Subject: Three-jaw centric gripper for machine tending

We build robot cells that load turned blanks into lathes. We need a pneumatic three-jaw centric gripper that picks a round part from outside and centres it. We expect to take 600 a year.

Each jaw must travel 13 mm, all three in step. Total gripping force is to be 3,770 N at 6 bar. The heaviest blank weighs 19 kg and is held by friction alone, at a coefficient of 0.1 and 2 g. The supply is filtered air at 3 to 8 bar; the tool has sensor wiring but no electric power for a drive. Each jaw must also bear 3,300 N along the gripper's axis, 150 Nm in the plane of its travel and 130 Nm sideways. The grip centre should repeat within 0.05 mm. A cell grips about every ten seconds, two shifts a day.

The robot limits us to 3 kg, 85 mm of height above its flange, and a circle of 185 mm with the jaws open. The cells are dusty and coolant splashes everywhere, so we ask for IP64, from -10 to +90 °C.

The flange takes three M10 screws from behind, or three M8 from the front, on a 97 mm circle, with two 6 mm dowels 96 mm apart, at 90° to one of the screws. Air comes through G1/8 fittings at the side. Some flanges instead supply it through two holes at 48.5 mm radius, 15° either side of that same screw; these need M5 ports. Our fingers screw on with two M6 a jaw, 24 mm apart, located by 10 mm h7 centring sleeves.

The controller must know the jaw position, with a switching point that we can set anywhere in the stroke. We stock smooth 4 mm inductive sensors with 1.5 mm range, and 4 mm magnetic switches, and would like to fit either.

# The design

**1. What the jaws must do**

3,770 N in all is 1,257 N a jaw. Friction then holds 0.1 × 3,770 = 377 N, and 19 kg at 2 g needs 373 N, so the force has no slack. At 1,257 N, the 150 Nm limit is reached 119 mm above the finger face. A grip every ten seconds is well over a million cycles a year, so sliding faces must be hard and stresses must stay under the fatigue limit.

**2. One piston and a wedge, not three cylinders**

Three radial cylinders would each need 1,257 / 0.6 = 2,095 mm², a 52 mm bore even without friction. With 4 mm walls and 27 mm of jaw guide above, that is 87 mm high, and they would still need a linkage to keep in step. One central piston lifts a wedge with three sloping T-heads instead. Each head runs in a T-slot in a jaw, so it pushes and pulls, and all three jaws move together.

**3. Bore and slope**

The M10 circle limits the bore: 84 mm leaves 1.5 mm to the threads. With a 16 mm rod, the closing side has 5,341 mm² and gives 3,204 N at 6 bar. A 22 mm lift for 13 mm of jaw travel slopes the heads at 30.6° and multiplies this to 5,422 N without friction. The target needs 70% of that.

- A 16 mm lift at the same efficiency needs a 98 mm bore, which runs into the mounting screws.
- A 30 mm lift adds 8 mm to both cylinder and wedge chamber. The height becomes 96 mm.

With a friction of 0.08, the grip near the finger face is 3,204 / tan(30.6° + 4.6°) − 0.08 × 3,204 / cos 30° ≈ 4,250 N before seal drag. With 0.1 it is about 4,000 N.

**4. Nesting the cylinder under the wedge**

The piston is dished and its belly sinks into the base cover. The cylinder's ceiling steps down 3.9 mm into the dish, which leaves a 6.5 mm partition under the wedge. As a disc clamped at the chamber's wall it sees about 0.75 × 0.8 × (30.3 / 6.5)² = 13 MPa at 8 bar. Beyond that wall the floor over the cylinder is 6.0 mm thick under the full width of the channels, as the room for the jaws' heels runs out to 51.5 mm, past the bore's 42 mm radius.

With 4 mm less, so only 2.0 mm, the channel roots would see about 160 MPa at 8 bar. That is about the handbook fatigue limit of bare 7075-T6, and hard anodising can take some 60% of it. Bending stress falls with the square of the thickness, so 6.0 mm brings it down to 160 × (2.0 / 6.0)² = 18 MPa, against some 60 MPa for the anodised metal. This is an estimate, so the ceiling is to be pressure tested.

When closed, the 10 mm high wedge reaches 5.7 mm below the channel floor. Each jaw has a heel that follows it down, so 6.7 mm of the head still bears.

**5. T-heads**

Closing at 8 bar, each head carries 4,273 / 3 / sin 30.6° = 2,800 N. Its two wings bear over 2.3 mm each and 11.6 mm along the slope: 52 MPa, or 78 MPa when closed. Wedge and jaws are 16MnCr5, case hardened and ground, because these faces slide under load. The jaws are black hard chromed.

An off-centre part pushes the wedge sideways. Three ground flats between the heads take this on the housing, at the height of the heads, so the rod touches only its seal.

**6. Steel rails in aluminium arms**

A dovetail cut straight into the housing would slide on its anodic coat and wear out the whole body. Each jaw instead runs between two hardened 420 rails with 30° flanks.

The worst place is the closed end, where 38 mm of jaw lies on the rails. There 150 Nm at the finger face, 16.5 mm above the rails' middle, becomes 150 + 1,257 × 0.0165 = 171 Nm, a couple of 171,000 / (2/3 × 38.3) = 6.7 kN. Over two flanks 4.8 mm deep that is 36 MPa on average and twice that at the ends.

The flanks press each rail into a groove 2.2 mm deep, which carries the vertical load. Two M6 screws draw it home. The arms are 64 mm wide and leave 15.8 mm of wall behind the groove.

**7. Piston and air**

An X-ring seals the piston, and an acetal ring keeps aluminium off aluminium. The M8 piston bolt, at 20 Nm, clamps with about 20 / (0.2 × 0.008) = 12.5 kN against 4.3 kN of pull.

Both G1/8 ports lie in one valley between the arms. Drilled passages lead port A over the piston to close, and port B under it to open. The same passages end in plugged M5 ports in the base, for supply through the flange. No hose or cable is needed inside. A plugged M5 port can purge the wedge chamber.

**8. Keeping coolant out**

Each jaw wears a nitrile seal with lips at its outer end and along its top. The end lips sit behind the end plate, so they are still on the rails when the jaw is open. A stainless cover with a wiping gasket closes the centre.

**9. Sensing**

A steel cam in each jaw rides on an M6 spindle that is turned from the jaw's outer end. Its 14.6 mm of travel covers the whole stroke. It passes 0.9 mm over the inductive sensor, inside the 1.5 mm range. A magnet ring in the piston faces two C-slots, 8.4 mm wide, in the body. A 4 mm magnetic switch would lie loose in them, so an acetal adapter in each narrows it to 4.2 mm.

**Making, at 600 a year**

- Housing: 7075-T6, turned, milled, drilled in a jig, hard anodised. The wedge flats and rail grooves are milled in one set-up, since together they set the grip centre.
- Base cover, piston: 7075-T6, turned and anodised; the cover's holes are milled and drilled.
- Wedge hook: turned, milled on an angle plate, hardened, ground; rod hard chromed.
- Jaws: milled, T-slot broached, hardened, ground, chromed.
- Rails: milled, hardened, ground. Centring sleeves: turned, hardened, ground.
- Seals and gasket: pressed nitrile, since lips need a mould.
- Guide ring, sensor holders, spindles: turned. Slot adapters: turned, drilled and slit. Cams: sawn from flat bar. Centre cover: laser cut.
- Bought: screws, plugs, O-rings, X-ring, rod seal, magnet; loose in the box, a pressure switch and a check valve.

**Assembly and service**

1. Fit the rod seal, sensor holders, slot adapters, clamp screws and housing plugs.
2. Upside down, slide the bare jaws onto the hooks, lay in the cams and lower the housing over them.
3. Push in the six rails from the arm ends and screw them tight.
4. Fit the piston with its magnet and rings, then its bolt.
5. Close the base with six M5 screws.
6. Slide in each jaw seal, then the spindle, then its keeper screw through the inner finger hole. A worn seal is changed this way with the cylinder closed.
7. Fit gasket, centre cover and sleeves.

**Check against the brief**

- Stroke 13 mm, in step: met.
- 3,770 N at 6 bar: to be tested. The estimate holds near the finger face; long fingers add rail friction and lose force, so the longest finger that still gives 3,770 N must be worked out, and the buyer asked how long theirs are.
- 19 kg at 2 g: to be tested with the force; no reserve. At 3 bar friction holds half of 377 N, just the blank's weight at rest, so a pressure switch goes into the line between check valve and port A, and the controller lets the robot carry a blank only while it signals enough air. Its setting, 6 bar or more for 19 kg, comes from the grip test with the fingers in use.
- 3,300 N, 150 Nm and 130 Nm a jaw: to be tested. The channel roots are estimated at 18 MPa at 8 bar, against some 60 MPa for the anodised metal.
- Repeat within 0.05 mm: to be tested; play is about 0.02 mm a face.
- Two-shift duty: to be tested at 8 bar; by the estimate, the channel roots stay under the fatigue limit.
- IP64, -10 to +90 °C, 3 to 8 bar: to be tested.
- Mass 3 kg: met, 2.7 kg.
- Height 85 mm: met, 79.7 mm over the sleeves.
- Circle 185 mm: met, 166 mm with jaws open.
- Flange, fingers and air ports: met, with M10 or M8 on 97 mm, 6 mm dowels 96 mm apart, M6 and 10 mm sleeves 24 mm apart, G1/8 at the side and M5 at 48.5 mm radius; for supply through the flange, the O-rings must sit in the flange, as the base ports have no seat for them.
- Inductive sensor, settable over the stroke: met for travel and gap; to be tested for the pull of the jaw's steel slot walls, 2.1 mm beside the sensor.
- 4 mm magnetic switch: fits the slot adapters; to be tested in them for hold and switching.

Other weak spots:

- The wedge does not lock itself, so an outside check valve in the line to port A holds the air if supply fails. It is a type that port B's air unlocks, or the jaws could not open again. The jaws stay under pressure with the supply off, so the valve has a hand vent, to be opened before service and only with the blank set down.
- At 8 bar the 150 Nm limit falls to 89 mm above the finger face.
- One jaw that stalls the piston alone loads its hook threefold, with 8,400 N at 8 bar; that is for a fault, not every cycle, but hook and rails have yet to be calculated for it.

The model below shows the gripper alone; pressure switch and check valve sit in its air line.

design.py (build123d, millimetres) builds the pieces and their assembly, and ends with product, the parts list, where each made piece names the folder of its shop programs. Its other words: bodies: what moves as one, the first standing still; joins: how the copies of a body hold; joints: a tree, each at 0 in the pose drawn; holds_by: the pair that keeps a setting, or hand, or load; flexible: thin and springy; stops: copies that meet at the end of a range; loops: pins that close a linkage; couples: gears, screws, belts and cables; order: each copy with the way it comes from, and how far; show: about six seconds of the product at work; stands: false if it is held, hung or bolted down; mounted: what a wall, door or bench holds; along: threaded on before the wire is fixed; yearly: how many are made in a year; spec: the ratings, loads, sizes and flows of such a product; drives: what moves each axis; tools: tool points with their payload; tolerances: datums, sizes and fits that matter, by piece. Part 1 of 2:

FILE: design.py
"""Pneumatic three-jaw centric gripper, 13 mm stroke a jaw: piston, wedge hook, and jaws on steel rails."""
import math
from typing import NamedTuple

from build123d import *


# Heights count from the mounting face. In an arm, x runs outward from the axis and y across.
ARMS = (90, 210, 330)
GROOVE_VALLEY, PORT_VALLEY, PURGE_VALLEY = VALLEYS = (270, 150, 30)
STROKE = 13
LIFT = 22  # stroke of the piston
RAMP = math.degrees(math.atan(STROKE / LIFT))
EDGE = 0.3  # lead-in chamfer on small seats
DRILL_POINT = 118

# Housing
BODY_D = 114
BASE_T = 8
ARM_Z, LEDGE_Z, TOP_Z = 34, 51.5, 74
ARM_W, ARM_TIP, ARM_CORNER = 64, 77.5, 6
VALLEY_R, ROOT_R = 15, 10.5
CHANNEL_W, FLOOR_Z = 28, 47.3  # the edges of channels and guide are broken 0.3 for the wedge, the jaws and their seals
GROOVE_ANGLE, GROOVE_AT, GROOVE_D, GROOVE_MOUTH = 13, 52, 8.4, 6.5  # C-slots; a 4 mm magnetic switch needs an adapter in them
NOTCH_W, NOTCH_AT = 10.5, 52.8  # the slots' wider entries in the base cover
ADAPTER_PRESS, ADAPTER_SUNK, ADAPTER_LEAD = 0.06, 0.5, 0.7
SWITCH_D, SWITCH_MOUTH, SWITCH_IN = 4.2, 3, 1  # the adapter's own groove lies nearer to the piston's magnet
BORE_D, BORE_LEAD = 84, 0.7
ROD_D, ROD_CLEAR = 16, 16.3  # only the seal touches the rod
ROD_SEAL_D, ROD_SEAL_H, ROD_GROOVE_W, ROD_LIP = 20, 2.4, 2.65, 0.8
GUIDE_AT = 21.5  # the three flats between the channels, on which the wedge slides
WELL_Z, WELL_D, WELL_CORNER = 41.3, 60.6, 4.5  # room for the wedge's heads
HEEL_WAY_Z, HEEL_WAY_END = 44.7, 51.5  # room for the jaws' heels, with 6 mm of floor left over the cylinder
FLOOR_R, HEEL_WAY_R, CEILING_R = 0.5, 2, 1.2  # roots of the channel walls and of the bore, which every grip bends
DROP_D, BOSS_D, DROP_ROOM = 65, 24, 0.2  # under the well and the rod seal the ceiling steps down into the piston

# Base cover, piston and their seals
SPIGOT_H, SPIGOT_PLAY = 2.9, 0.15  # the anodic coats take 0.06 of the play
BASE_RECESS_D, BASE_FLOOR, BASE_FLOOR_RIM = 77.6, 2.7, 5
BASE_CORD, BASE_GROOVE_D, BASE_GROOVE_W, BASE_GROOVE_Z = 1.5, 81.7, 1.85, 8.3
PISTON_Z = BASE_T + SPIGOT_H
PISTON_PLAY, PISTON_LAND = 0.6, 0.8  # only the seal and the guide ring touch the bore
LAND_BEVEL_W, LAND_BEVEL_H, SEAT_EDGE = 1, 0.6, 0.2  # the land's bevel clears the root of the bore
PISTON_CORD, PISTON_GROOVE_D, PISTON_GROOVE_W = 2.62, 79.4, 3
RING_SEAT_D, RING_SEAT_W, RING_PLAY, RING_W = 82, 2, 0.1, 1.8  # the anodic coats take 0.06 of the play
RING_SLIT, RING_SCARF = 0.8, 30  # room to grow at 90 C; scarfed, because the ring backs the seal
RIB_W, RIB_H, RIB_GROOVE_W, RIB_GROOVE_DEEP = 0.7, 0.4, 0.8, 0.5
PISTON_T = PISTON_LAND + PISTON_GROOVE_W + RING_SEAT_W
RING_Z, PISTON_SEAL_Z = RING_SEAT_W / 2, RING_SEAT_W + PISTON_GROOVE_W / 2
DISH_D, DISH_DEEP, HUB_D, HUB_DEEP, PILOT_DEEP = 66, 4.1, 25, 5.9, 1.8
BELLY_D, BELLY_RIM, BELLY_FLAT_D, BELLY_H = 76.6, 3.6, 40, 7.9
MAGNET_D, MAGNET_BORE, MAGNET_H, MAGNET_SEAT_D, MAGNET_SEAT_DEEP = 76, 67, 2.5, 76.1, 3
BOLT_CLEAR, BOLT_SINK, BOLT_SUNK = 8.6, 18.3, 0.2
CEILING_Z = PISTON_Z + PISTON_T + LIFT
DROP_Z, BOSS_Z = CEILING_Z - DISH_DEEP + DROP_ROOM, CEILING_Z - HUB_DEEP + DROP_ROOM
ROD_END_Z = PISTON_Z + PISTON_T - HUB_DEEP - PILOT_DEEP
ROD_RING_BORE, ROD_RING_CORD = 9, 1
PORT_RING_BORE, PORT_RING_CORD = 5, 1.5

# Wedge hook
JAW_TOP = TOP_Z - 0.4
WEDGE_Z, WEDGE_TOP = WELL_Z + 0.3, JAW_TOP - LIFT
WEDGE_D, WEDGE_PLAY = 59.6, 0.035  # on each flat; the anodic coat takes 0.015 of the play
HOOK_AT = 23.5  # the head's outer face, at the wedge's top
HOOK_W, HOOK_T, NECK_W, NECK_L = 12.2, 4, 6.4, 4.4
HOOK_R, HOOK_ROOM = 0.5, 0.6  # roots of the necks and corners of the T-slots; the edges of heads and lips stay beside these radii
ROD_PLAY, ROD_LEAD, ROD_FILLET = 0.02, 0.8, 0.8  # the chrome takes up the play
RAMP_PLAY, LIP_ROOM = 0.03, 0.2  # the jaw's coat takes 0.01 of the play

# Rails
RAIL_Z, RAIL_H, RAIL_BACK, RAIL_TIP, RAIL_FLANK = 59.5, 13.6, 16.2, 9, 30
RAIL_START, RAIL_FIT, RAIL_RUN_OUT = 24, 0.04, 12.5  # the grooves run out before the wedge's guide
RAIL_CHAMFER = 0.4
RAIL_SCREWS = (39.2, 55.4)
GUIDE_PLAY, TIP_ROOM = 0.03, 0.15  # the jaw's coat takes 0.01 of the play

# Jaws, closed
JAW_W, JAW_Z = CHANNEL_W - 0.4, FLOOR_Z + 0.3
PAD_W, PAD_START, PAD_END, PAD_Z = 18.5, 27.7, 68.6, 76
JAW_END, OVERHANG_Z = 66.4, 70.7
HEEL_Z, HEEL_END, MITRE_GAP = HEEL_WAY_Z + 0.2, 33.5, 0.4
HEEL_CHAMFER = JAW_Z - HEEL_Z + EDGE  # it clears the roots of the channel walls, and runs on as the sole's broken edge
TONGUE_W, TONGUE_H, TONGUE_AT, TONGUE_RUN_OUT = 1.2, 1.5, 22, 10  # the grooves run out before the T-slot's walls
SHOULDER_Z = OVERHANG_Z - TONGUE_H
GREASE_W, GREASE_DEEP, GREASE_RUN = 4, 0.6, (32, 57)
SLEEVE_AT, SLEEVE_PITCH = 35.5, 24
SLEEVE_D, SLEEVE_FIT, SLEEVE_BORE, SLEEVE_L, SLEEVE_SUNK = 10, 0.01, 6.3, 8, 4.3
SLEEVE_EDGE = 0.2

# Jaw seal
SEAL_T = 2.5
SEAL_START, SEAL_PRESS, SEAL_ROOM = 10.5, 0.3, 0.2  # only the lips press; the body stands clear
LIP_L, LIP_ROOT, LIP_TIP = 1.4, 1.1, 0.5  # tapered lips that bend over
STRIP_LIP_L, STRIP_LIP_W, STRIP_LIP_LEAN = 2.4, 0.9, 1.4  # a strip's lower lip is long and leans upward
SCRAPER_ROOT, SCRAPER_TIP, SCRAPER_PRESS = 1.4, 0.6, 0.1  # its upper lip only scrapes the wall
SKIRT_AT, LIP_PITCH = 62.3, 1.2  # the lips ride on a skirt, beyond the sensor's seat and still on the rails with the jaw open
TENON_W, TENON_Z, TENON_R = 13, 50, 2.2  # the jaw's end inside that skirt

# Switch cam, its spindle and the sensor holder
SPINDLE_Z, SPINDLE_HEAD, SPINDLE_RIM, SPINDLE_KEY = 54.5, 8.5, 0.5, 2.5
SPINDLE_D, SPINDLE_PITCH, SPINDLE_TIP, PILOT_D, PILOT_L = 6, 1, 31, 4.7, 10.3
KEEPER_AT, KEEPER_GROOVE_D, KEEPER_GROOVE_W = SLEEVE_AT, 2.7, 2.65  # the keeper is reached through the inner finger hole
KEEPER_D, KEEPER_L, DOG_D, DOG_L, DOG_ROOM = 4, 6, 2.5, 1.25, 0.1
CAM_SLOT, CAM_SLOT_W, CAM_SLOT_Z, CAM_SLOT_R = (41, 63.7), 8.2, 58.8, 2.2
CAM_L, CAM_W, CAM_H, CAM_BOTTOM, FLAG_L, FLAG_H = 5, 8, 11, JAW_Z - SPINDLE_Z, 4, 2.5  # the flag lies level with the jaw's sole
SENSOR_AT, SENSOR_D = 59.3, 4.2  # for a smooth 4 mm inductive sensor of 1.5 mm range, 0.9 under the flag
CAM_AT = SENSOR_AT - (CAM_L - FLAG_L) / 2  # set to signal closed jaws
HOLDER_D, HOLDER_PRESS, HOLDER_L, HOLDER_SUNK, HOLDER_FLOOR, HOLDER_LEAD = 5.5, 0.06, 8, 0.1, 0.5, 0.7
CLAMP_Z, CLAMP_SIDES = 42.3, (-1, -1, 1)

# Centre cover
COVER_FLAT, COVER_R, COVER_T, COVER_SCREW_AT = 25.5, 18, 1.2, 26
COVER_HEAD, COVER_SINK, COVER_HOLE, COVER_SCREW_L = 8.4, 9.4, 7.4, 10
GASKET_T, GASKET_SQUEEZE, GASKET_INSET, GASKET_HOLE = 0.8, 0.15, 0.3, 7.4
WIPER_AT, WIPER_W, WIPER_TIP, WIPER_PRESS = 24.6, 1, 0.5, 0.25
COVER_Z = TOP_Z + GASKET_T - GASKET_SQUEEZE

# Hole patterns
MOUNT_PCD, DOWEL_SPAN = 97, 96  # robot flange: 3 x M10 or M8 from above, and 2 dowels 6 H7
MOUNT_SEAT_Z = 41
TOP_HOLE_AT, END_HOLE_Y, END_HOLE_Z = (49.5, 20.5), 20.3, 47.9
ATTACH_AT = (26, 7)
BASE_SCREW_AT, BASE_SCREW_ANGLE = 49.5, 15
PORT_ANGLE, PORT_Z, PASSAGE_AT = 15, 21.5, 48.5
PORT_A, PORT_B = PORT_VALLEY + PORT_ANGLE, PORT_VALLEY - PORT_ANGLE
CROSS_A_Z, CROSS_B_Z, INLET_AT = 41.5, 4.6, 37
PURGE_Z, PURGE_ANGLE, PURGE_OUT = 46, 6, 2  # the purge air passes beside the wedge's guide; its depths count from outside the skin
PLUG_L, PLUG_SUNK = 4, 0.5


class Drilling(NamedTuple):
    """A hole: drill and depth, with its thread (size, pitch, depth), flat counterbore or wider drilled entry (size, depth) and the width of its 90 degree mouth."""
    d: float
    depth: float
    thread: tuple = None
    counterbore: tuple = None
    mouth: float = 0
    flat: bool = False
    entry: tuple = None


TOP_HOLE = Drilling(3.3, 8, (4, 0.7, 6), mouth=5.3)
END_HOLE = Drilling(3.3, 10, (4, 0.7, 8), mouth=4.5)
COVER_THREAD = Drilling(3.3, 12, (4, 0.7, 10), mouth=6.2)
ATTACH_HOLE = Drilling(4, 6, mouth=4.6)
RAIL_SCREW_HOLE = Drilling(6.6, 17, counterbore=(10.5, 6.2))
RAIL_THREAD = Drilling(5, 10, (6, 1, 10))
MOUNT_THREAD = Drilling(8.5, 34, (10, 1.5, 20), mouth=10.4)
MOUNT_SEAT = Drilling(13.5, LEDGE_Z - MOUNT_SEAT_Z, flat=True)  # for an ISO 4762 M8 head
DOWEL_HOLE = Drilling(6, 20, mouth=6.6)
BASE_THREAD = Drilling(4.2, 13, (5, 0.8, 10), mouth=5.4)
PASSAGE_A = Drilling(4.5, 34, counterbore=(8, 1.15))
PASSAGE_B = Drilling(4.5, 14, counterbore=(8, 1.15))
SENSOR_SEAT = Drilling(SENSOR_D, FLOOR_Z - ARM_Z + 0.3, counterbore=(HOLDER_D, HOLDER_L + HOLDER_SUNK))
INLET = Drilling(4, 3.5)
SIDE_PORT = Drilling(8.8, 10.1, (9.73, 0.907, 8.7), (16, 0.7))  # G1/8
CROSS_A = Drilling(3.3, 21, (4, 0.7, 6))
CROSS_B = Drilling(3.3, 20, (4, 0.7, 6))
PURGE_PORT, PURGE_WAY = Drilling(4.2, 12, (5, 0.8, 9), (10, 3.1)), Drilling(4, 36.5)
CLAMP_HOLE = Drilling(3.3, 32.8, (4, 0.7, 31.7), entry=(4.5, 18))
BASE_SCREW_HOLE = Drilling(5.5, 10, mouth=11.6)
MOUNT_CLEAR, DOWEL_CLEAR = Drilling(10.5, 10), Drilling(6.5, 10)
BASE_PORT = Drilling(4.2, 10, (5, 0.8, 10))
FINGER_THREAD = Drilling(5, 14.7, (6, 1, 13), (SLEEVE_D, SLEEVE_SUNK), SLEEVE_D + 2 * EDGE)
SPINDLE_HOLE = Drilling(PILOT_D + 0.1, JAW_END - SPINDLE_TIP + 0.5, counterbore=(SPINDLE_D + 0.1, 4))
KEEPER_THREAD = Drilling(3.3, PAD_Z - SPINDLE_Z, (KEEPER_D, 0.7, PAD_Z - SPINDLE_Z - 1.1))
CAM_THREAD = Drilling(5, 8, (SPINDLE_D, SPINDLE_PITCH, 8))
ROD_THREAD = Drilling(6.8, 20, (8, 1.25, 16.5), (ROD_RING_BORE + 2 * ROD_RING_CORD, 0.75))
KEY_HOLE = Drilling(SPINDLE_KEY, 3)

X, Z = Vector(1, 0, 0), Vector(0, 0, 1)
LOW = (Align.CENTER, Align.CENTER, Align.MIN)


def tan(angle):
    return math.tan(math.radians(angle))


def turned(angle, x, y=0, z=0):
    """A point or direction, turned about the gripper's axis."""
    return Vector(x, y, z).rotate(Axis.Z, angle)


def cutter(hole):
    """The room of a hole that starts at the origin and runs along +z."""
    steps = [(hole.d, hole.depth)]
    if hole.thread:
        steps.insert(0, (hole.thread[0], hole.thread[2]))
    if hole.counterbore:
        steps.insert(0, hole.counterbore)
    first = steps[0][0] / 2
    points, z = [(0, 0)], 0
    if hole.mouth:
        points.append((hole.mouth / 2, 0))
        z = hole.mouth / 2 - first
    for d, depth in steps:
        if depth > z:
            points += [(d / 2, z), (d / 2, depth)]
            z = depth
    points.append((0, z if hole.flat else z + hole.d / 2 / tan(DRILL_POINT / 2)))
    return revolved(points) + cutter(Drilling(*hole.entry)) if hole.entry else revolved(points)


def revolved(points):
    """A round body from its half section, as (radius, z)."""
    with BuildPart() as body:
        with BuildSketch(Plane.XZ):
            Polygon(*points, align=None)
        revolve(axis=Axis.Z)
    return body.part


def drill(*patterns):
    """Cuts patterns, each a hole and its (point, direction) pairs, from the piece being built."""
    for hole, places in patterns:
        with Locations(*[Plane(at, z_dir=way) for at, way in places]):
            add(cutter(hole), mode=Mode.SUBTRACT)


def radial(angle, z):
    return turned(angle, BODY_D / 2, 0, z), turned(angle, -1)


def flank(arm, side, x, z):
    return turned(arm, x, side * ARM_W / 2, z), turned(arm, 0, -side)


GROOVES = [GROOVE_VALLEY + side * GROOVE_ANGLE for side in (-1, 1)]
MOUNTS = [turned(a, MOUNT_PCD / 2) for a in VALLEYS]
DOWELS = [turned(PORT_VALLEY + side * 90, DOWEL_SPAN / 2) for side in (-1, 1)]
BASE_SCREWS = [turned(a + side * BASE_SCREW_ANGLE, BASE_SCREW_AT) for a in ARMS for side in (-1, 1)]
PASSAGES = [turned(a, PASSAGE_AT) for a in (PORT_A, PORT_B)]
COVER_SCREWS = [turned(a, COVER_SCREW_AT) for a in VALLEYS]
SENSORS = [turned(a, SENSOR_AT) for a in ARMS]
SLEEVES = (SLEEVE_AT, SLEEVE_AT + SLEEVE_PITCH)
RAIL_SCREW_PLACES = [flank(a, side, x, RAIL_Z) for a in ARMS for side in (-1, 1) for x in RAIL_SCREWS]
CLAMP_PLACES = [flank(a, side, SENSOR_AT, CLAMP_Z) for a, side in zip(ARMS, CLAMP_SIDES)]
TOP_HOLES = [turned(a, TOP_HOLE_AT[0], side * TOP_HOLE_AT[1]) for a in ARMS for side in (-1, 1)]
ATTACHMENTS = [turned(a, ATTACH_AT[0], side * ATTACH_AT[1]) for a, side in ((GROOVE_VALLEY, 1), (PORT_VALLEY, -1))]
PURGE_IN = turned(PURGE_VALLEY + PURGE_ANGLE, -1)
PURGE_PLACE = turned(PURGE_VALLEY + PORT_ANGLE, BODY_D / 2, 0, PURGE_Z) - PURGE_IN * PURGE_OUT, PURGE_IN
HOUSING_SIDE_HOLES = [
    (END_HOLE, [(turned(a, ARM_TIP, side * END_HOLE_Y, END_HOLE_Z), turned(a, -1)) for a in ARMS for side in (-1, 1)]),
    (CLAMP_HOLE, CLAMP_PLACES),
    (CROSS_A, [radial(PORT_A, CROSS_A_Z)]),
    (PURGE_WAY, [PURGE_PLACE]),
]
BASE_AIR_HOLES = [(CROSS_B, [radial(PORT_B, CROSS_B_Z)])]
# Across the ramp: x is the arm's y, y goes inward from the hook's outer face, z runs up the slope.
RAMP_PLANE = Plane((HOOK_AT, 0, WEDGE_TOP), x_dir=(0, 1, 0), z_dir=(-STROKE, 0, LIFT))
LIP_END = HOOK_T + NECK_L - LIP_ROOM
WING_Y = (HOOK_W + NECK_W + 2 * HOOK_ROOM) / 4  # middle of the strip where a wing bears on a lip


def upward(points, z):
    return [(p + Z * z, Z) for p in points]


def downward(points, z):
    return [(p + Z * z, -Z) for p in points]


def corners_at(sketch, radius):
    return [v for v in sketch.vertices() if abs(math.hypot(v.X, v.Y) - radius) < 0.01]


def star_outline(with_cylinder):
    """The three arms in plan: above the ledge by themselves, below it blended into the cylinder."""
    with BuildSketch() as outline:
        with PolarLocations(ARM_TIP / 2, 3, ARMS[0]):
            Rectangle(ARM_TIP, ARM_W)
        if with_cylinder:
            with Locations(Rot(0, 0, ARMS[0])):
                Circle(BODY_D / 2)
            fillet(corners_at(outline, BODY_D / 2), ROOT_R)
        else:
            fillet(corners_at(outline, ARM_W / math.sqrt(3)), VALLEY_R)
        fillet(corners_at(outline, math.hypot(ARM_TIP, ARM_W / 2)), ARM_CORNER)
    return outline.sketch


def well_outline():
    """The wedge's guide, and the three channels as far as its heads reach."""
    with BuildSketch() as outline:
        with PolarLocations(WELL_D / 2, 3, ARMS[0]):
            Rectangle(WELL_D, CHANNEL_W)
        RegularPolygon(GUIDE_AT, 3, major_radius=False, rotation=ARMS[0])
        Circle(WELL_D / 2, mode=Mode.INTERSECT)
        fillet(corners_at(outline, WELL_D / 2), WELL_CORNER)
    return outline.sketch


def heel_way_outline():
    """The room for one jaw's heel, along x."""
    with BuildSketch() as outline:
        RectangleRounded(HEEL_WAY_END, CHANNEL_W, WELL_CORNER, align=(Align.MIN, Align.CENTER))
    return outline.sketch


def jaw_room():
    """One channel along x, with the deeper way of its jaw's heel."""
    with BuildPart() as way:
        extrude(Pos(Z * HEEL_WAY_Z) * heel_way_outline(), TOP_Z - HEEL_WAY_Z, dir=Z)
        fillet(way.faces().sort_by(Axis.Z)[0].edges(), HEEL_WAY_R)
    with BuildPart() as room:
        with Locations((0, 0, FLOOR_Z)):
            Box(ARM_TIP, CHANNEL_W, TOP_Z - FLOOR_Z, align=(Align.MIN, Align.CENTER, Align.MIN))
        fillet(room.edges().filter_by(Axis.X).group_by(Axis.Z)[0], FLOOR_R)
        add(way.part)
    return room.part


ROD_GROOVE_Z = BOSS_Z + ROD_LIP
RAIL_GROOVE_END = RAIL_START + RAIL_CHAMFER


def make_housing():
    with BuildPart() as housing:
        with Locations((0, 0, BASE_T)):
            Cylinder(BODY_D / 2, ARM_Z - BASE_T, align=LOW, rotation=(0, 0, ARMS[0]))
        extrude(Pos(Z * ARM_Z) * star_outline(True), LEDGE_Z - ARM_Z, dir=Z)
        extrude(Pos(Z * LEDGE_Z) * star_outline(False), TOP_Z - LEDGE_Z, dir=Z)

        # Room for the wedge's heads, and the wedge's guide
        extrude(Pos(Z * WELL_Z) * well_outline(), TOP_Z - WELL_Z, dir=Z, mode=Mode.SUBTRACT)

        # Jaw channels with their rail grooves
        for arm in ARMS:
            add(Rot(0, 0, arm) * jaw_room(), mode=Mode.SUBTRACT)
        with BuildSketch(Plane.XY.offset(RAIL_Z - RAIL_H / 2)):
            with PolarLocations(RAIL_GROOVE_END - RAIL_RUN_OUT, 3, ARMS[0]):
                RectangleRounded(2 * ARM_TIP, 2 * RAIL_BACK, RAIL_RUN_OUT, align=(Align.MIN, Align.CENTER))
        extrude(amount=RAIL_H, mode=Mode.SUBTRACT)

        # Cylinder bore with its stepped ceiling, rod hole and seal groove
        bore, clear, groove = BORE_D / 2, ROD_CLEAR / 2, ROD_SEAL_D / 2
        with BuildSketch(Plane.XZ) as cylinder:
            Polygon((0, BASE_T), (bore + BORE_LEAD * tan(30), BASE_T), (bore, BASE_T + BORE_LEAD), (bore, CEILING_Z), (DROP_D / 2, CEILING_Z), (DROP_D / 2, DROP_Z),
                    (BOSS_D / 2, DROP_Z), (BOSS_D / 2, BOSS_Z), (clear, BOSS_Z), (clear, ROD_GROOVE_Z), (groove, ROD_GROOVE_Z), (groove, ROD_GROOVE_Z + ROD_GROOVE_W),
                    (clear, ROD_GROOVE_Z + ROD_GROOVE_W), (clear, WELL_Z - EDGE), (clear + EDGE, WELL_Z), (0, WELL_Z), align=None)
            fillet(cylinder.vertices().group_by(Axis.X)[-2].sort_by(Axis.Y)[-1], CEILING_R)  # the bore's upper corner
        revolve(axis=Axis.Z, mode=Mode.SUBTRACT)

        # C-slots for the magnetic switches
        with BuildSketch(Plane.XY.offset(BASE_T)):
            with Locations(*[Rot(0, 0, a) * Pos(GROOVE_AT, 0) for a in GROOVES]):
                Circle(GROOVE_D / 2)
                Rectangle(GROOVE_D, GROOVE_MOUTH, align=(Align.MIN, Align.CENTER))
        extrude(amount=LEDGE_Z - BASE_T, mode=Mode.SUBTRACT)

        drill((MOUNT_THREAD, upward(MOUNTS, BASE_T)), (DOWEL_HOLE, upward(DOWELS, BASE_T)), (BASE_THREAD, upward(BASE_SCREWS, BASE_T)),
              (PASSAGE_A, upward(PASSAGES[:1], BASE_T)), (PASSAGE_B, upward(PASSAGES[1:], BASE_T)), (INLET, upward([turned(PORT_A, INLET_AT)], CEILING_Z)))
        drill((MOUNT_SEAT, downward(MOUNTS, LEDGE_Z)), (SENSOR_SEAT, downward(SENSORS, FLOOR_Z)), (TOP_HOLE, downward(TOP_HOLES, TOP_Z)),
              (COVER_THREAD, downward(COVER_SCREWS, TOP_Z)), (ATTACH_HOLE, downward(ATTACHMENTS, TOP_Z)))
        drill((RAIL_SCREW_HOLE, RAIL_SCREW_PLACES), (SIDE_PORT, [radial(a, PORT_Z) for a in (PORT_A, PORT_B)]), (PURGE_PORT, [PURGE_PLACE]), *HOUSING_SIDE_HOLES)
    return housing.part


def make_base_cover():
    rim, spigot, root = BODY_D / 2, (BORE_D - SPIGOT_PLAY) / 2, BASE_GROOVE_D / 2
    with BuildPart() as cover:
        with BuildSketch(Plane.XZ):
            Polygon((0, 0), (rim, 0), (rim, BASE_T), (spigot, BASE_T), (spigot, BASE_GROOVE_Z), (root, BASE_GROOVE_Z), (root, BASE_GROOVE_Z + BASE_GROOVE_W),
                    (spigot, BASE_GROOVE_Z + BASE_GROOVE_W), (spigot, PISTON_Z - EDGE), (spigot - EDGE, PISTON_Z), (BASE_RECESS_D / 2, PISTON_Z),
                    (BASE_RECESS_D / 2, BASE_FLOOR_RIM), (BELLY_FLAT_D / 2, BASE_FLOOR), (0, BASE_FLOOR), align=None)
        revolve(axis=Axis.Z)
        with BuildSketch():
            with Locations(*[Rot(0, 0, a) * Pos(NOTCH_AT + NOTCH_W / 2, 0) for a in GROOVES]):
                SlotCenterToCenter(NOTCH_W, NOTCH_W)
        extrude(amount=BASE_T, mode=Mode.SUBTRACT)
        drill((BASE_SCREW_HOLE, upward(BASE_SCREWS, 0)), (MOUNT_CLEAR, upward(MOUNTS, 0)), (DOWEL_CLEAR, upward(DOWELS, 0)), (BASE_PORT, upward(PASSAGES, 0)))
        drill(*BASE_AIR_HOLES)
    return cover.part


def make_piston():
    """. Its origin is the underside of its rim. It is thickest round the rod, and has no hole but the bolt's."""
    rim, root, seat = (BORE_D - PISTON_PLAY) / 2, PISTON_GROOVE_D / 2, RING_SEAT_D / 2
    step, dish, hub = (PISTON_T - deep for deep in (MAGNET_SEAT_DEEP, DISH_DEEP, HUB_DEEP))
    with BuildPart() as piston:
        with BuildSketch(Plane.XZ):
            Polygon((0, -BELLY_H), (BELLY_FLAT_D / 2, -BELLY_H), (BELLY_D / 2, -BELLY_RIM), (BELLY_D / 2, 0), (seat - SEAT_EDGE, 0), (seat, SEAT_EDGE), (seat, RING_SEAT_W),
                    (root, RING_SEAT_W), (root, PISTON_T - PISTON_LAND), (rim, PISTON_T - PISTON_LAND), (rim, PISTON_T - LAND_BEVEL_H), (rim - LAND_BEVEL_W, PISTON_T),
                    (MAGNET_SEAT_D / 2, PISTON_T), (MAGNET_SEAT_D / 2, step), (DISH_D / 2, step), (DISH_D / 2, dish), (HUB_D / 2 + dish - hub, dish), (HUB_D / 2, hub),
                    (ROD_D / 2 + EDGE, hub), (ROD_D / 2, hub - EDGE), (ROD_D / 2, hub - PILOT_DEEP), (0, hub - PILOT_DEEP), align=None)
            with Locations((seat, RING_Z)):
                Rectangle(2 * RIB_GROOVE_DEEP, RIB_GROOVE_W, mode=Mode.SUBTRACT)
        revolve(axis=Axis.Z)
        with Locations(Plane((0, 0, -BELLY_H), z_dir=-Z)):
            CounterSinkHole(BOLT_CLEAR / 2, BOLT_SINK / 2, counter_sink_angle=90)
    return piston.part


def make_guide_ring():
    """. A slit band on the piston's lower land, kept there by a rib; its middle lies on z = 0."""
    with BuildPart() as ring:
        with BuildSketch(Plane.XZ):
            with Locations((RING_SEAT_D / 2, 0)):
                Rectangle((BORE_D - RING_PLAY - RING_SEAT_D) / 2, RING_W, align=(Align.MIN, Align.CENTER))
                Rectangle(RIB_H, RIB_W, align=(Align.MAX, Align.CENTER))
        revolve(axis=Axis.Z)
        Box(BORE_D, 5 * RING_W, RING_SLIT, rotation=(-RING_SCARF, 0, 0), align=(Align.MIN, Align.CENTER, Align.CENTER), mode=Mode.SUBTRACT)
    return ring.part


FLAT_AT = GUIDE_AT - WEDGE_PLAY


def wedge_outline():
    with BuildSketch() as outline:
        RegularPolygon(FLAT_AT, 3, major_radius=False, rotation=ARMS[0])
        Circle(WEDGE_D / 2, mode=Mode.INTERSECT)
    return outline.sketch


def make_wedge_hook():
    """. Three sloping T-heads on the piston rod, at their height with the jaws closed. Between the heads three ground flats guide it in the housing."""
    rod = (ROD_D - ROD_PLAY) / 2
    with BuildPart() as wedge:
        extrude(Pos(Z * WEDGE_Z) * wedge_outline(), WEDGE_TOP - WEDGE_Z, dir=Z)
        chamfer(wedge.faces().filter_by(Axis.Z).edges(), EDGE)
        for arm in ARMS:
            with BuildSketch(Plane(Rot(0, 0, arm) * RAMP_PLANE.location)) as room:
                with Locations((0, HOOK_T + NECK_L)):
                    Rectangle(WEDGE_D, WEDGE_D, align=(Align.CENTER, Align.MAX))
                Rectangle(HOOK_W, HOOK_T, align=(Align.CENTER, Align.MIN), mode=Mode.SUBTRACT)
                Rectangle(NECK_W, HOOK_T + NECK_L, align=(Align.CENTER, Align.MIN), mode=Mode.SUBTRACT)
                fillet([v for v in room.vertices() if abs(v.X) < WING_Y], HOOK_R)
            extrude(amount=LIFT, both=True, mode=Mode.SUBTRACT)
        with BuildSketch(Plane.XZ):
            Polygon((0, ROD_END_Z), (rod - ROD_LEAD * tan(20), ROD_END_Z), (rod, ROD_END_Z + ROD_LEAD), (rod, WEDGE_Z), (0, WEDGE_Z), align=None)
        revolve(axis=Axis.Z)
        fillet(wedge.edges().filter_by_position(Axis.Z, WEDGE_Z - 0.01, WEDGE_Z + 0.01).filter_by(GeomType.CIRCLE).sort_by(SortBy.RADIUS)[0], ROD_FILLET)
        drill((ROD_THREAD, upward([Vector()], ROD_END_Z)))
    return wedge.part


def rail_half_height(y, grow=0):
    """Half the height of the rail's trapezoid at y from the arm's middle, with its flanks moved out by grow."""
    return RAIL_H / 2 - (CHANNEL_W / 2 - y) * tan(RAIL_FLANK) + grow / math.cos(math.radians(RAIL_FLANK))


def rail_notches(tip, grow):
    """Both rails' room in a jaw or its seal, seen along the arm."""
    with BuildSketch() as notches:
        for side in (-1, 1):
            corners = [(side * y, RAIL_Z + way * rail_half_height(y, grow)) for y, way in ((tip, -1), (RAIL_BACK, -1), (RAIL_BACK, 1), (tip, 1))]
            Polygon(*corners[::side], align=None)
    return notches.sketch


def rail_section():
    """The rail seen from its end: the back lies on the first axis' zero, the tip points along it."""
    half, seat, thick = (RAIL_H - RAIL_FIT) / 2, RAIL_BACK - CHANNEL_W / 2 + RAIL_FIT / 2 / tan(RAIL_FLANK), RAIL_BACK - RAIL_TIP
    tip = rail_half_height(RAIL_TIP)
    with BuildSketch() as section:
        Polygon((0, -half), (seat, -half), (thick, -tip), (thick, tip), (seat, half), (0, half), align=None)
    return section.sketch


RAIL_L = ARM_TIP - RAIL_START
RAIL_HOLES = [x - RAIL_START for x in RAIL_SCREWS]


def make_guide_rail():
    """Its back lies on y = 0; it runs outward along x."""
    with BuildPart() as rail:
        extrude(Plane.YZ * rail_section(), RAIL_L, dir=X)
        chamfer(rail.faces().filter_by(Axis.X).edges(), RAIL_CHAMFER)
        drill((RAIL_THREAD, [((x, 0, 0), (0, 1, 0)) for x in RAIL_HOLES]))
    return rail.part


def jaw_outline():
    """The jaw in plan, mitred where the three meet."""
    mitre = MITRE_GAP + JAW_W / 2 / tan(60)
    with BuildSketch() as outline:
        Polygon((MITRE_GAP, 0), (mitre, -JAW_W / 2), (PAD_END, -JAW_W / 2), (PAD_END, JAW_W / 2), (mitre, JAW_W / 2), align=None)
    return outline.sketch


def tenon_outline():
    """The jaw's outer end under its pad, seen along the arm."""
    with BuildSketch() as outline:
        with Locations((0, OVERHANG_Z)):
            Rectangle(PAD_W, PAD_Z - OVERHANG_Z, align=(Align.CENTER, Align.MIN))
            Rectangle(TENON_W, OVERHANG_Z - TENON_Z, align=(Align.CENTER, Align.MAX))
        fillet(outline.vertices().filter_by_position(Axis.X, -TENON_W / 2, TENON_W / 2), TENON_R)
    return outline.sketch


def make_jaw():
    """It lies along x as it does when closed, with its origin on the gripper's axis."""
    with BuildPart() as jaw:
        extrude(Pos(Z * HEEL_Z) * jaw_outline(), PAD_Z - HEEL_Z, dir=Z)
        chamfer(jaw.edges().filter_by(Axis.X).group_by(Axis.Z)[0], HEEL_CHAMFER)

        # Steps under the cover, for the seal's end plate, and behind the heel
        with BuildSketch(Plane.XZ):
            Polygon((0, JAW_TOP), (PAD_START, JAW_TOP), (PAD_START, PAD_Z), (0, PAD_Z), align=None)
            Polygon((HEEL_END, HEEL_Z), (PAD_END, HEEL_Z), (PAD_END, OVERHANG_Z), (JAW_END, OVERHANG_Z), (JAW_END, JAW_Z), (HEEL_END, JAW_Z), align=None)
        extrude(amount=JAW_W, both=True, mode=Mode.SUBTRACT)

        # Rail grooves, and the rebates and tongue grooves of the seal's strips
        with BuildSketch(Plane.YZ):
            add(rail_notches(RAIL_TIP - TIP_ROOM, GUIDE_PLAY))
            with Locations(*[(side * (PAD_W + JAW_W) / 2, SHOULDER_Z) for side in (-1, 1)]):
                Rectangle(JAW_W, PAD_Z - SHOULDER_Z, align=(Align.CENTER, Align.MIN))
        extrude(amount=PAD_END, mode=Mode.SUBTRACT)
        with BuildSketch(Plane.XY.offset(SHOULDER_Z)):
            with Locations(*[((TONGUE_AT + PAD_END) / 2, side * (PAD_W / 2 - TONGUE_W + TONGUE_RUN_OUT)) for side in (-1, 1)]):
                SlotCenterToCenter(PAD_END - TONGUE_AT, 2 * TONGUE_RUN_OUT)
        extrude(amount=TONGUE_H, mode=Mode.SUBTRACT)

        # Rebate for the seal's skirt
        with BuildSketch(Plane.YZ.offset(SKIRT_AT)):
            Rectangle(2 * JAW_W, OVERHANG_Z, align=(Align.CENTER, Align.MIN))
            add(tenon_outline(), mode=Mode.SUBTRACT)
        extrude(amount=PAD_END - SKIRT_AT, mode=Mode.SUBTRACT)

        # Grease slots
        for side in (-1, 1):
            with BuildSketch(Plane.XZ.offset(side * (RAIL_TIP - TIP_ROOM))):
                with Locations((sum(GREASE_RUN) / 2, RAIL_Z)):
                    SlotCenterToCenter(GREASE_RUN[1] - GREASE_RUN[0], GREASE_W)
            extrude(amount=-side * GREASE_DEEP, mode=Mode.SUBTRACT)

        # Sloping inner face with the hook's T-slot
        with BuildSketch(RAMP_PLANE):
            with Locations((0, HOOK_T / 2)):
                RectangleRounded(HOOK_W + 2 * HOOK_ROOM, HOOK_T + 2 * RAMP_PLAY, HOOK_R)
            with Locations((0, HOOK_T + NECK_L / 2)):
                Rectangle(NECK_W + 2 * HOOK_ROOM, NECK_L)
            with Locations((0, LIP_END)):
                Rectangle(2 * JAW_W, JAW_W, align=(Align.CENTER, Align.MIN))
        extrude(amount=2 * LIFT, both=True, mode=Mode.SUBTRACT)

        # Slot of the switch cam
        with BuildSketch(Plane.XY.offset(JAW_Z)):
            with Locations((sum(CAM_SLOT) / 2, 0)):
                RectangleRounded(CAM_SLOT[1] - CAM_SLOT[0], CAM_SLOT_W, CAM_SLOT_R)
        extrude(amount=CAM_SLOT_Z - JAW_Z, mode=Mode.SUBTRACT)
        drill((FINGER_THREAD, downward([X * x for x in SLEEVES], PAD_Z)), (SPINDLE_HOLE, [((JAW_END, 0, SPINDLE_Z), -X)]), (KEEPER_THREAD, downward([X * KEEPER_AT], PAD_Z)))
    return jaw.part


SEAL_END = JAW_END + SEAL_T
SPINDLE_CONE = (SPINDLE_HEAD - SPINDLE_D) / 2


def seal_plate(out):
    """The seal's end plate, seen along the arm, reaching that far into the channel's walls, floor and rails."""
    with BuildSketch() as plate:
        with Locations((0, FLOOR_Z - out)):
            Rectangle(CHANNEL_W + 2 * out, JAW_TOP - FLOOR_Z + out, align=(Align.CENTER, Align.MIN))
        with Locations((0, OVERHANG_Z)):
            Rectangle(PAD_W, PAD_Z - OVERHANG_Z, align=(Align.CENTER, Align.MIN), mode=Mode.SUBTRACT)
        add(rail_notches(RAIL_TIP + out, -out), mode=Mode.SUBTRACT)
    return plate.sketch


def make_jaw_seal():
    """An end plate with its skirt, and two strips; skirt and strips have two lips. Same origin as the jaw."""
    pad, tip, plate = PAD_W / 2, CHANNEL_W / 2 + SEAL_PRESS, SKIRT_AT + 2 * LIP_PITCH
    root, lower, scraper = tip - STRIP_LIP_L, SHOULDER_Z + STRIP_LIP_LEAN, CHANNEL_W / 2 + SCRAPER_PRESS
    strip = [(pad, SHOULDER_Z), (root, SHOULDER_Z), (tip, lower), (tip, lower + STRIP_LIP_W), (root, SHOULDER_Z + LIP_ROOT), (root, JAW_TOP - SCRAPER_ROOT),
             (scraper, JAW_TOP - SCRAPER_TIP), (scraper, JAW_TOP), (pad, JAW_TOP)]
    with BuildPart() as seal:
        extrude(Plane.YZ.offset(plate) * seal_plate(-SEAL_ROOM), SEAL_END - plate, dir=X)
        extrude(Plane.YZ.offset(SKIRT_AT) * seal_plate(SEAL_PRESS - LIP_L), plate - SKIRT_AT, dir=X)
        for x in (SKIRT_AT, SKIRT_AT + LIP_PITCH):
            extrude(Plane.YZ.offset(x) * seal_plate(SEAL_PRESS), LIP_TIP, dir=X)
            loft([Plane.YZ.offset(x + LIP_TIP) * seal_plate(SEAL_PRESS), Plane.YZ.offset(x + LIP_ROOT) * seal_plate(SEAL_PRESS - LIP_L)], ruled=True)
        extrude(Plane.YZ.offset(SKIRT_AT) * tenon_outline(), JAW_END - SKIRT_AT, dir=X, mode=Mode.SUBTRACT)
        with BuildSketch(Plane.YZ.offset(SEAL_START)):
            for side in (-1, 1):
                Polygon(*[(side * y, z) for y, z in strip[::side]], align=None)
        extrude(amount=plate - SEAL_START)
        with BuildSketch(Plane.YZ.offset(TONGUE_AT)):
            with Locations(*[(side * (pad - TONGUE_W / 2), SHOULDER_Z) for side in (-1, 1)]):
                Rectangle(TONGUE_W, TONGUE_H, align=(Align.CENTER, Align.MIN))
        extrude(amount=JAW_END - TONGUE_AT)
        with Locations(Plane((SEAL_END, 0, SPINDLE_Z), z_dir=X)):  # the seat is a little shallow, so that the spindle's head presses on it
            CounterSinkHole(SPINDLE_D / 2, SPINDLE_HEAD / 2, SEAL_T, 90)
    return seal.part


def make_centring_sleeve():
    with BuildPart() as sleeve:
        with BuildSketch():
            Circle((SLEEVE_D - SLEEVE_FIT) / 2)
        extrude(amount=SLEEVE_L)
        chamfer(sleeve.edges().filter_by(GeomType.CIRCLE), SLEEVE_EDGE)
        Hole(SLEEVE_BORE / 2)
    return sleeve.part


CAM_TOP = CAM_BOTTOM + CAM_H
CAM_STOP = CAM_L / 2 + CAM_SLOT_R - math.sqrt(CAM_SLOT_R ** 2 - (CAM_SLOT_R - (CAM_SLOT_W - CAM_W) / 2) ** 2)  # its corners meet the slot's radii
CAM_RANGE = [CAM_SLOT[0] + CAM_STOP - CAM_AT, CAM_SLOT[1] - CAM_STOP - CAM_AT]


def make_switch_cam():
    """. A nut with a flag; its thread runs along x through the origin."""
    with BuildPart() as cam:
        with BuildSketch(Plane.XZ):
            with Locations((0, CAM_TOP)):
                Rectangle(CAM_L, CAM_H - FLAG_H, align=(Align.CENTER, Align.MAX))
            with Locations((CAM_L / 2, CAM_BOTTOM)):
                Rectangle(FLAG_L, FLAG_H, align=(Align.MAX, Align.MIN))
        extrude(amount=CAM_W / 2, both=True)
        drill((CAM_THREAD, [(X * -CAM_L / 2, X)]))
    return cam.part


SPINDLE_L = SEAL_END - SPINDLE_TIP
KEEPER_Z = KEEPER_AT - SEAL_END
KEY_DEEP = 2.2


def make_cam_spindle():
    """Its head's face lies on z = 0, the shank points to -z."""
    shank, pilot, root, step = SPINDLE_D / 2, PILOT_D / 2, KEEPER_GROOVE_D / 2, PILOT_L - SPINDLE_L
    near, far = KEEPER_Z + KEEPER_GROOVE_W / 2, KEEPER_Z - KEEPER_GROOVE_W / 2
    with BuildPart() as spindle:
        with BuildSketch(Plane.XZ):
            Polygon((0, 0), (0, -SPINDLE_L), (pilot - EDGE, -SPINDLE_L), (pilot, EDGE - SPINDLE_L), (pilot, far), (root, far), (root, near), (pilot, near),
                    (pilot, step), (shank, step + shank - pilot), (shank, -SPINDLE_RIM - SPINDLE_CONE), (SPINDLE_HEAD / 2, -SPINDLE_RIM), (SPINDLE_HEAD / 2, 0), align=None)
        revolve(axis=Axis.Z)
        drill((KEY_HOLE, downward([Vector()], 0)))
        with BuildSketch():
            RegularPolygon(SPINDLE_KEY / 2 + 0.01, 6, major_radius=False)
        extrude(amount=-KEY_DEEP, mode=Mode.SUBTRACT)
    return spindle.part


def make_sensor_holder():
    """. A closed cup that seals the jaw's room: the sensor's stop, whose wall the clamp screw presses on the sensor."""
    seat = (HOLDER_D + HOLDER_PRESS) / 2
    with BuildPart() as holder:
        with BuildSketch(Plane.XZ):
            Polygon((0, 0), (seat - HOLDER_LEAD * tan(15), 0), (seat, HOLDER_LEAD), (seat, HOLDER_L), (0, HOLDER_L), align=None)
        revolve(axis=Axis.Z)
        Cylinder(SENSOR_D / 2, HOLDER_L - HOLDER_FLOOR, align=LOW, mode=Mode.SUBTRACT)
    return holder.part


ADAPTER_L = LEDGE_Z - BASE_T - 2 * ADAPTER_SUNK


def make_slot_adapter():
    """A slit bar, pressed into a C-slot, that holds a 4 mm magnetic switch; its slit opens to x."""
    seat = (GROOVE_D + ADAPTER_PRESS) / 2
    with BuildPart() as adapter:
        add(revolved([(0, 0), (seat - ADAPTER_LEAD * tan(15), 0), (seat, ADAPTER_LEAD), (seat, ADAPTER_L), (0, ADAPTER_L)]))
        with BuildSketch():
            with Locations((-SWITCH_IN, 0)):
                Circle(SWITCH_D / 2)
                Rectangle(GROOVE_D, SWITCH_MOUTH, align=(Align.MIN, Align.CENTER))
        extrude(amount=ADAPTER_L, mode=Mode.SUBTRACT)
    return adapter.part


def cover_outline(inset=0):
    with BuildSketch() as outline:
        RegularPolygon(COVER_FLAT - inset, 3, major_radius=False, rotation=PURGE_VALLEY)
        fillet(outline.vertices(), COVER_R - inset)
    return outline.sketch


def make_centre_cover():
    with BuildPart() as cover:
        extrude(cover_outline(), COVER_T, dir=Z)
        with Locations(*[p + Z * COVER_T for p in COVER_SCREWS]):
            CounterSinkHole(COVER_HOLE / 2, COVER_SINK / 2, counter_sink_angle=90)
    return cover.part


def make_cover_gasket():
    """. It hangs under z = 0, the cover's underside; a rib across each channel wipes the top of the jaw."""
    tip = JAW_TOP - WIPER_PRESS - COVER_Z
    rib = [(WIPER_AT + side * width / 2, z) for side, width, z in ((-1, WIPER_W, -GASKET_T), (-1, WIPER_TIP, tip), (1, WIPER_TIP, tip), (1, WIPER_W, -GASKET_T))]
    with BuildPart() as gasket:
        extrude(cover_outline(GASKET_INSET), GASKET_T, dir=-Z)
        with Locations(*COVER_SCREWS):
            Hole(GASKET_HOLE / 2)
        for arm in ARMS:
            with BuildSketch(Plane.XZ.rotated((0, 0, arm))):
                Polygon(*rib, align=None)
            extrude(amount=CHANNEL_W / 2, both=True)
    return gasket.part


# Bought parts
def socket_screw(section, top, key, deep):
    with BuildPart() as screw:
        add(revolved(section))
        with BuildSketch(Plane.XY.offset(top)):
            RegularPolygon(key / 2, 6, major_radius=False)
        extrude(amount=-deep, mode=Mode.SUBTRACT)
    return screw.part


def make_cap_screw():
    """ISO 4762 M6 x 16."""
    return socket_screw([(0, -16), (2.4, -16), (3, -15.4), (3, 0), (5, 0), (5, 5.5), (4.5, 6), (0, 6)], 6, 5, 3.3)


def make_piston_bolt():
    """ISO 10642 M8 x 20."""
    return socket_screw([(0, -20), (3.2, -20), (4, -19.2), (4, -4.96), (8.96, 0), (0, 0)], 0, 5, 3.3)


def make_base_screw():
    """ISO 10642 M5 x 16."""
    return socket_screw([(0, -16), (2, -16), (2.5, -15.5), (2.5, -3.1), (5.6, 0), (0, 0)], 0, 3, 2.2)


def make_set_screw(d, length, key):
    """ISO 4026."""
    return socket_screw([(0, -length), (0.38 * d, -length), (d / 2, 0.12 * d - length), (d / 2, 0), (0, 0)], 0, key, 0.39 * length)


def make_keeper_screw():
    """ISO 4028 M4 x 6, with a dog point."""
    shank, dog = KEEPER_D / 2, DOG_D / 2
    return socket_screw([(0, -KEEPER_L), (dog, -KEEPER_L), (dog, DOG_L - KEEPER_L), (shank, DOG_L + shank - dog - KEEPER_L), (shank, 0), (0, 0)], 0, 2, 2.3)


def make_cover_screw():
    """ISO 14581 M4 x 10, with a T20 six-lobe recess."""
    rim = (COVER_SINK - COVER_HEAD) / 2
    with BuildPart() as screw:
        add(revolved([(0, -COVER_SCREW_L), (1.6, -COVER_SCREW_L), (2, 0.4 - COVER_SCREW_L), (2, 2 - COVER_SINK / 2), (COVER_HEAD / 2, -rim), (COVER_HEAD / 2, 0), (0, 0)]))
        with BuildSketch():
            Circle(1.95)
            with PolarLocations(2.1, 6):
                Circle(0.7, mode=Mode.SUBTRACT)
        extrude(amount=-1.4, mode=Mode.SUBTRACT)
    return screw.part


def make_o_ring(mean_d, cord):
    with BuildPart() as ring:
        Torus(mean_d / 2, cord / 2)
    return ring.part


def make_piston_seal():
    """An X-ring, stretched onto its groove; its four lobes are drawn a little into groove and bore."""
    lobe = 0.2 * PISTON_CORD
    pitch = PISTON_CORD - 2 * lobe
    with BuildPart() as ring:
        with BuildSketch(Plane.XZ):
            with Locations(((BORE_D + PISTON_GROOVE_D) / 4, 0)):
                Rectangle(pitch + lobe, pitch + lobe)
                with GridLocations(pitch, pitch, 2, 2):
                    Circle(lobe)
        revolve(axis=Axis.Z)
    return ring.part


def make_rod_seal():
    """A U-cup: its heel lies on z = 0, its lips open to -z and are drawn a little into rod and groove."""
    rod, groove, h = ROD_D / 2, ROD_SEAL_D / 2, ROD_SEAL_H
    middle = (rod + groove) / 2
    return revolved([(rod + 0.1, 0), (rod + 0.1, -0.4 * h), (rod - 0.2, -0.85 * h), (rod + 0.1, -h), (middle - 0.4, -h), (middle, -0.5 * h),
                     (middle + 0.4, -h), (groove - 0.1, -h), (groove + 0.2, -0.85 * h), (groove - 0.1, -0.4 * h), (groove - 0.1, 0)])


def make_magnet():
    with BuildPart() as magnet:
        Cylinder(MAGNET_D / 2, MAGNET_H, align=LOW)
        Hole(MAGNET_BORE / 2)
    return magnet.part


def screwed(place, deep):
    """The place of a screw whose origin lies that deep in a hole."""
    at, way = place
    return Plane(at + way * deep, z_dir=-way).location

CLAMP_L = 6
BASE_SCREW_SUNK = 0.2

if __name__ == "__main__":
    jaw, seal, rail, sleeve = make_jaw(), make_jaw_seal(), make_guide_rail(), make_centring_sleeve()
    cam, spindle, holder, keeper = make_switch_cam(), make_cam_spindle(), make_sensor_holder(), make_keeper_screw()
    adapter = make_slot_adapter()
    cap_screw, base_screw, cover_screw = make_cap_screw(), make_base_screw(), make_cover_screw()
    port_plug, passage_plug, clamp_screw = make_set_screw(5, PLUG_L, 2.5), make_set_screw(4, PLUG_L, 2), make_set_screw(4, CLAMP_L, 2)
    port_ring = make_o_ring(PORT_RING_BORE + PORT_RING_CORD, PORT_RING_CORD)
    arms = [Rot(0, 0, a) for a in ARMS]
    assembly = Compound(children=[
        make_housing(),  # Housing-1
        make_base_cover(),  # Base cover-1
        Pos(Z * PISTON_Z) * make_piston(),  # Piston-1
        Pos(Z * (PISTON_Z + RING_Z)) * make_guide_ring(),  # Guide ring-1
        make_wedge_hook(),  # Wedge hook-1
        *[arm * jaw for arm in arms],  # Jaw
        *[arm * seal for arm in arms],  # Jaw seal
        *[arm * Pos(RAIL_START, side * RAIL_BACK, RAIL_Z) * Rot(90 + side * 90, 0, 0) * rail for arm in arms for side in (-1, 1)],  # Guide rail
        *[arm * Pos(x, 0, PAD_Z - SLEEVE_SUNK) * sleeve for arm in arms for x in SLEEVES],  # Centring sleeve
        *[arm * Pos(CAM_AT, 0, SPINDLE_Z) * cam for arm in arms],  # Switch cam
        *[arm * Pos(SEAL_END, 0, SPINDLE_Z) * Rot(0, 90, 0) * spindle for arm in arms],  # Cam spindle
        *[Pos(p + Z * (FLOOR_Z - HOLDER_SUNK - HOLDER_L)) * holder for p in SENSORS],  # Sensor holder
        *[Rot(0, 0, a) * Pos(GROOVE_AT, 0, BASE_T + ADAPTER_SUNK) * adapter for a in GROOVES],  # Slot adapter
        Pos(Z * COVER_Z) * make_centre_cover(),  # Centre cover-1
        Pos(Z * COVER_Z) * make_cover_gasket(),  # Cover gasket-1
        *[Pos(p + Z * (COVER_Z + COVER_T)) * cover_screw for p in COVER_SCREWS],  # Cover screw
        *[screwed(place, RAIL_SCREW_HOLE.counterbore[1]) * cap_screw for place in RAIL_SCREW_PLACES],  # Rail screw
        *[screwed(place, BASE_SCREW_SUNK) * base_screw for place in upward(BASE_SCREWS, 0)],  # Base screw
        Pos(Z * (PISTON_Z - BELLY_H + BOLT_SUNK)) * Rot(180, 0, 0) * make_piston_bolt(),  # Piston bolt-1
        Pos(Z * (ROD_END_Z + ROD_THREAD.counterbore[1] / 2)) * make_o_ring(ROD_RING_BORE + ROD_RING_CORD, ROD_RING_CORD),  # Rod O-ring-1
        *[arm * Pos(KEEPER_AT, 0, SPINDLE_Z + KEEPER_GROOVE_D / 2 + DOG_ROOM + KEEPER_L) * keeper for arm in arms],  # Keeper screw
        Pos(Z * (PISTON_Z + PISTON_T - MAGNET_SEAT_DEEP)) * make_magnet(),  # Magnet-1
        Pos(Z * (PISTON_Z + PISTON_SEAL_Z)) * make_piston_seal(),  # Piston seal-1
        Pos(Z * (BASE_GROOVE_Z + BASE_GROOVE_W / 2)) * make_o_ring((BORE_D + BASE_GROOVE_D) / 2, BASE_CORD),  # Base O-ring-1
        *[Pos(p + Z * (BASE_T + PASSAGE_A.counterbore[1] / 2)) * port_ring for p in PASSAGES],  # Passage O-ring
        Pos(Z * (ROD_GROOVE_Z + ROD_GROOVE_W)) * make_rod_seal(),  # Rod seal-1
        *[screwed(place, 0.1) * port_plug for place in upward(PASSAGES, 0)],  # Port plug
        screwed(PURGE_PLACE, PURGE_PORT.counterbore[1] + PLUG_SUNK) * port_plug,  # Port plug-3
        *[screwed(place, PLUG_SUNK) * passage_plug for place in (radial(PORT_A, CROSS_A_Z), radial(PORT_B, CROSS_B_Z))],  # Passage plug
        *[screwed(place, (ARM_W - HOLDER_D - HOLDER_PRESS) / 2 - CLAMP_L) * clamp_screw for place in CLAMP_PLACES],  # Clamp screw
    ])

BAR, MOST_BAR = 6, 8
ROD_SIDE_AREA = math.pi / 4 * (BORE_D ** 2 - ROD_D ** 2)
GRIP_NEWTONS, AXIAL_NEWTONS, PITCH_NM, ROLL_NM = 3770, 3300, 150, 130
FINGER_AT = turned(ARMS[0], sum(SLEEVES) / 2, 0, PAD_Z)
HOUSING_FINISH = "#3a3a3c anodised aluminium"
UP, DOWN = [0, 0, 1], [0, 0, -1]
JAWS = list(enumerate(ARMS, 1))


def copies(name, *numbers):
    return [f"{name}-{n}" for n in numbers]


def put(names, way, travel):
    return {"put": [names] if isinstance(names, str) else names, "from": list(way), "travel": travel}


def seal_steps(n, arm):
    """The seal slides in along its channel, and is changed the same way."""
    out = turned(arm, 1)
    return [put(f"Jaw seal-{n}", out, 70), put(f"Cam spindle-{n}", out, 50), put(f"Keeper screw-{n}", UP, 25)]


def on_ramp(arm, y, deep, z):
    """A point at height z on a face of the T-head or T-slot, that far inside the head's outer face."""
    return turned(arm, HOOK_AT + (WEDGE_TOP - z) * tan(RAMP) - deep / math.cos(math.radians(RAMP)), y, z)


def drawing(datums, *features):
    return {"general": "ISO 2768-mK", "datums": datums, "features": list(features)}


# Sizes before the coat. Bore, wedge guide and rail grooves together set the gripping centre.
SIDES, RAIL_MIDDLE, FLANK_Y = (-1, 1), sum(RAIL_SCREWS) / 2, (RAIL_TIP + CHANNEL_W / 2) / 2
HEAD_Z = (WEDGE_Z + WEDGE_TOP) / 2
TOLERANCES = {
    "Housing": drawing(
        [turned(ARMS[0], BASE_SCREW_AT, 0, BASE_T), turned(ARMS[0], BORE_D / 2, 0, PORT_Z)],
        {"at": turned(ARMS[0], BORE_D / 2, 0, PORT_Z), "size": "H7", "ra": 0.4},
        {"at": turned(ARMS[0], ROD_SEAL_D / 2, 0, ROD_GROOVE_Z + ROD_GROOVE_W / 2), "size": "H9", "position": 0.05, "ra": 1.6},
        {"at": turned(ARMS[0], ROD_CLEAR / 2, 0, BOSS_Z + ROD_LIP / 2), "size": "H9", "position": 0.05},
        *[{"at": turned(valley, GUIDE_AT, 0, RAIL_Z), "place": 0.015, "ra": 0.8} for valley in VALLEYS],
        *[{"at": turned(arm, RAIL_MIDDLE, side * RAIL_BACK, RAIL_Z), "place": 0.015} for arm in ARMS for side in SIDES],
        *[{"at": turned(arm, RAIL_MIDDLE, side * (RAIL_BACK + CHANNEL_W / 2) / 2, RAIL_Z + way * RAIL_H / 2), "place": 0.015} for arm in ARMS for side in SIDES for way in SIDES],
        *[{"at": at, "size": "H7"} for at, _ in downward(SENSORS, FLOOR_Z - HOLDER_L / 4)],
        *[{"at": turned(a, GROOVE_AT - GROOVE_D / 2, 0, PORT_Z), "size": "H9"} for a in GROOVES],
        *[{"at": at, "size": "H7", "position": 0.04} for at, _ in upward(DOWELS, BASE_T + DOWEL_HOLE.depth / 2)],
        *[{"at": at, "size": "H7", "position": 0.04} for at, _ in downward(ATTACHMENTS, TOP_Z - ATTACH_HOLE.depth / 2)]),
    "Base cover": drawing(
        [turned(ARMS[0], BASE_SCREW_AT, 0, BASE_T), [(BORE_D - SPIGOT_PLAY) / 2, 0, PISTON_Z - 1.5 * EDGE]],
        {"at": [(BORE_D - SPIGOT_PLAY) / 2, 0, PISTON_Z - 1.5 * EDGE], "size": "h8"},
        {"at": [BASE_GROOVE_D / 2, 0, BASE_GROOVE_Z + BASE_GROOVE_W / 2], "size": "h9", "ra": 1.6}),
    "Piston": drawing(
        [[ROD_D / 2 - 1, 0, ROD_END_Z - PISTON_Z], [ROD_D / 2, 0, ROD_END_Z - PISTON_Z + PILOT_DEEP / 2]],
        {"at": [ROD_D / 2, 0, ROD_END_Z - PISTON_Z + PILOT_DEEP / 2], "size": "H7"},
        {"at": [RING_SEAT_D / 2, 0, RING_Z + RIB_GROOVE_W], "size": "h7", "position": 0.03},
        {"at": [PISTON_GROOVE_D / 2, 0, PISTON_SEAL_Z], "size": "h9", "ra": 1.6},
        {"at": [(BORE_D - PISTON_PLAY) / 2, 0, PISTON_T - (PISTON_LAND + LAND_BEVEL_H) / 2], "size": "h9"},
        {"at": [MAGNET_SEAT_D / 2, 0, PISTON_T - MAGNET_SEAT_DEEP / 2], "size": "H10"}),
    "Guide ring": drawing(
        [[-BORE_D / 2 + RIB_H, 0, RING_W / 2]],
        {"at": [(RING_PLAY - BORE_D) / 2, 0, 0], "size": "h8"},
        {"at": [-RING_SEAT_D / 2, 0, RIB_W], "size": "H8"}),
    "Wedge hook": drawing(
        [[ROD_D / 2 - 1, 0, ROD_END_Z], [(ROD_D - ROD_PLAY) / 2, 0, PORT_Z]],
        {"at": [(ROD_D - ROD_PLAY) / 2, 0, PORT_Z], "size": "h6", "ra": 0.2},
        *[{"at": turned(valley, FLAT_AT, 0, HEAD_Z), "place": 0.005, "ra": 0.4} for valley in VALLEYS],
        *[{"at": on_ramp(arm, y, deep, HEAD_Z), "place": 0.005} for arm in ARMS for y, deep in ((0, 0), (-WING_Y, HOOK_T), (WING_Y, HOOK_T))]),
    "Jaw": drawing(
        [[sum(SLEEVES) / 2, 0, PAD_Z]],
        *[{"at": [RAIL_MIDDLE, side * FLANK_Y, RAIL_Z + way * rail_half_height(FLANK_Y, GUIDE_PLAY)], "place": 0.005} for side in SIDES for way in SIDES],
        *[{"at": on_ramp(0, y, deep, RAIL_Z), "place": 0.005} for y, deep in ((0, -RAMP_PLAY), (-WING_Y, HOOK_T + RAMP_PLAY), (WING_Y, HOOK_T + RAMP_PLAY))],
        *[{"at": [x, 0, PAD_Z - SLEEVE_SUNK / 2], "size": "H7", "position": 0.02} for x in SLEEVES]),
    "Guide rail": drawing(
        [[RAIL_L - RAIL_H, 0, 0]],
        *[{"at": [RAIL_L / 2, (RAIL_BACK - CHANNEL_W / 2) / 2, way * (RAIL_H - RAIL_FIT) / 2], "place": 0.005} for way in SIDES],
        *[{"at": [RAIL_L / 2, RAIL_BACK - FLANK_Y, way * rail_half_height(FLANK_Y)], "place": 0.005} for way in SIDES]),
    "Centring sleeve": drawing([[(SLEEVE_D + SLEEVE_BORE) / 4, 0, 0]], {"at": [(SLEEVE_D - SLEEVE_FIT) / 2, 0, SLEEVE_L / 2], "size": "js6"}),
    "Sensor holder": drawing([[0, 0, HOLDER_L]], {"at": [(HOLDER_D + HOLDER_PRESS) / 2, 0, HOLDER_L / 2], "size": "js9"}),
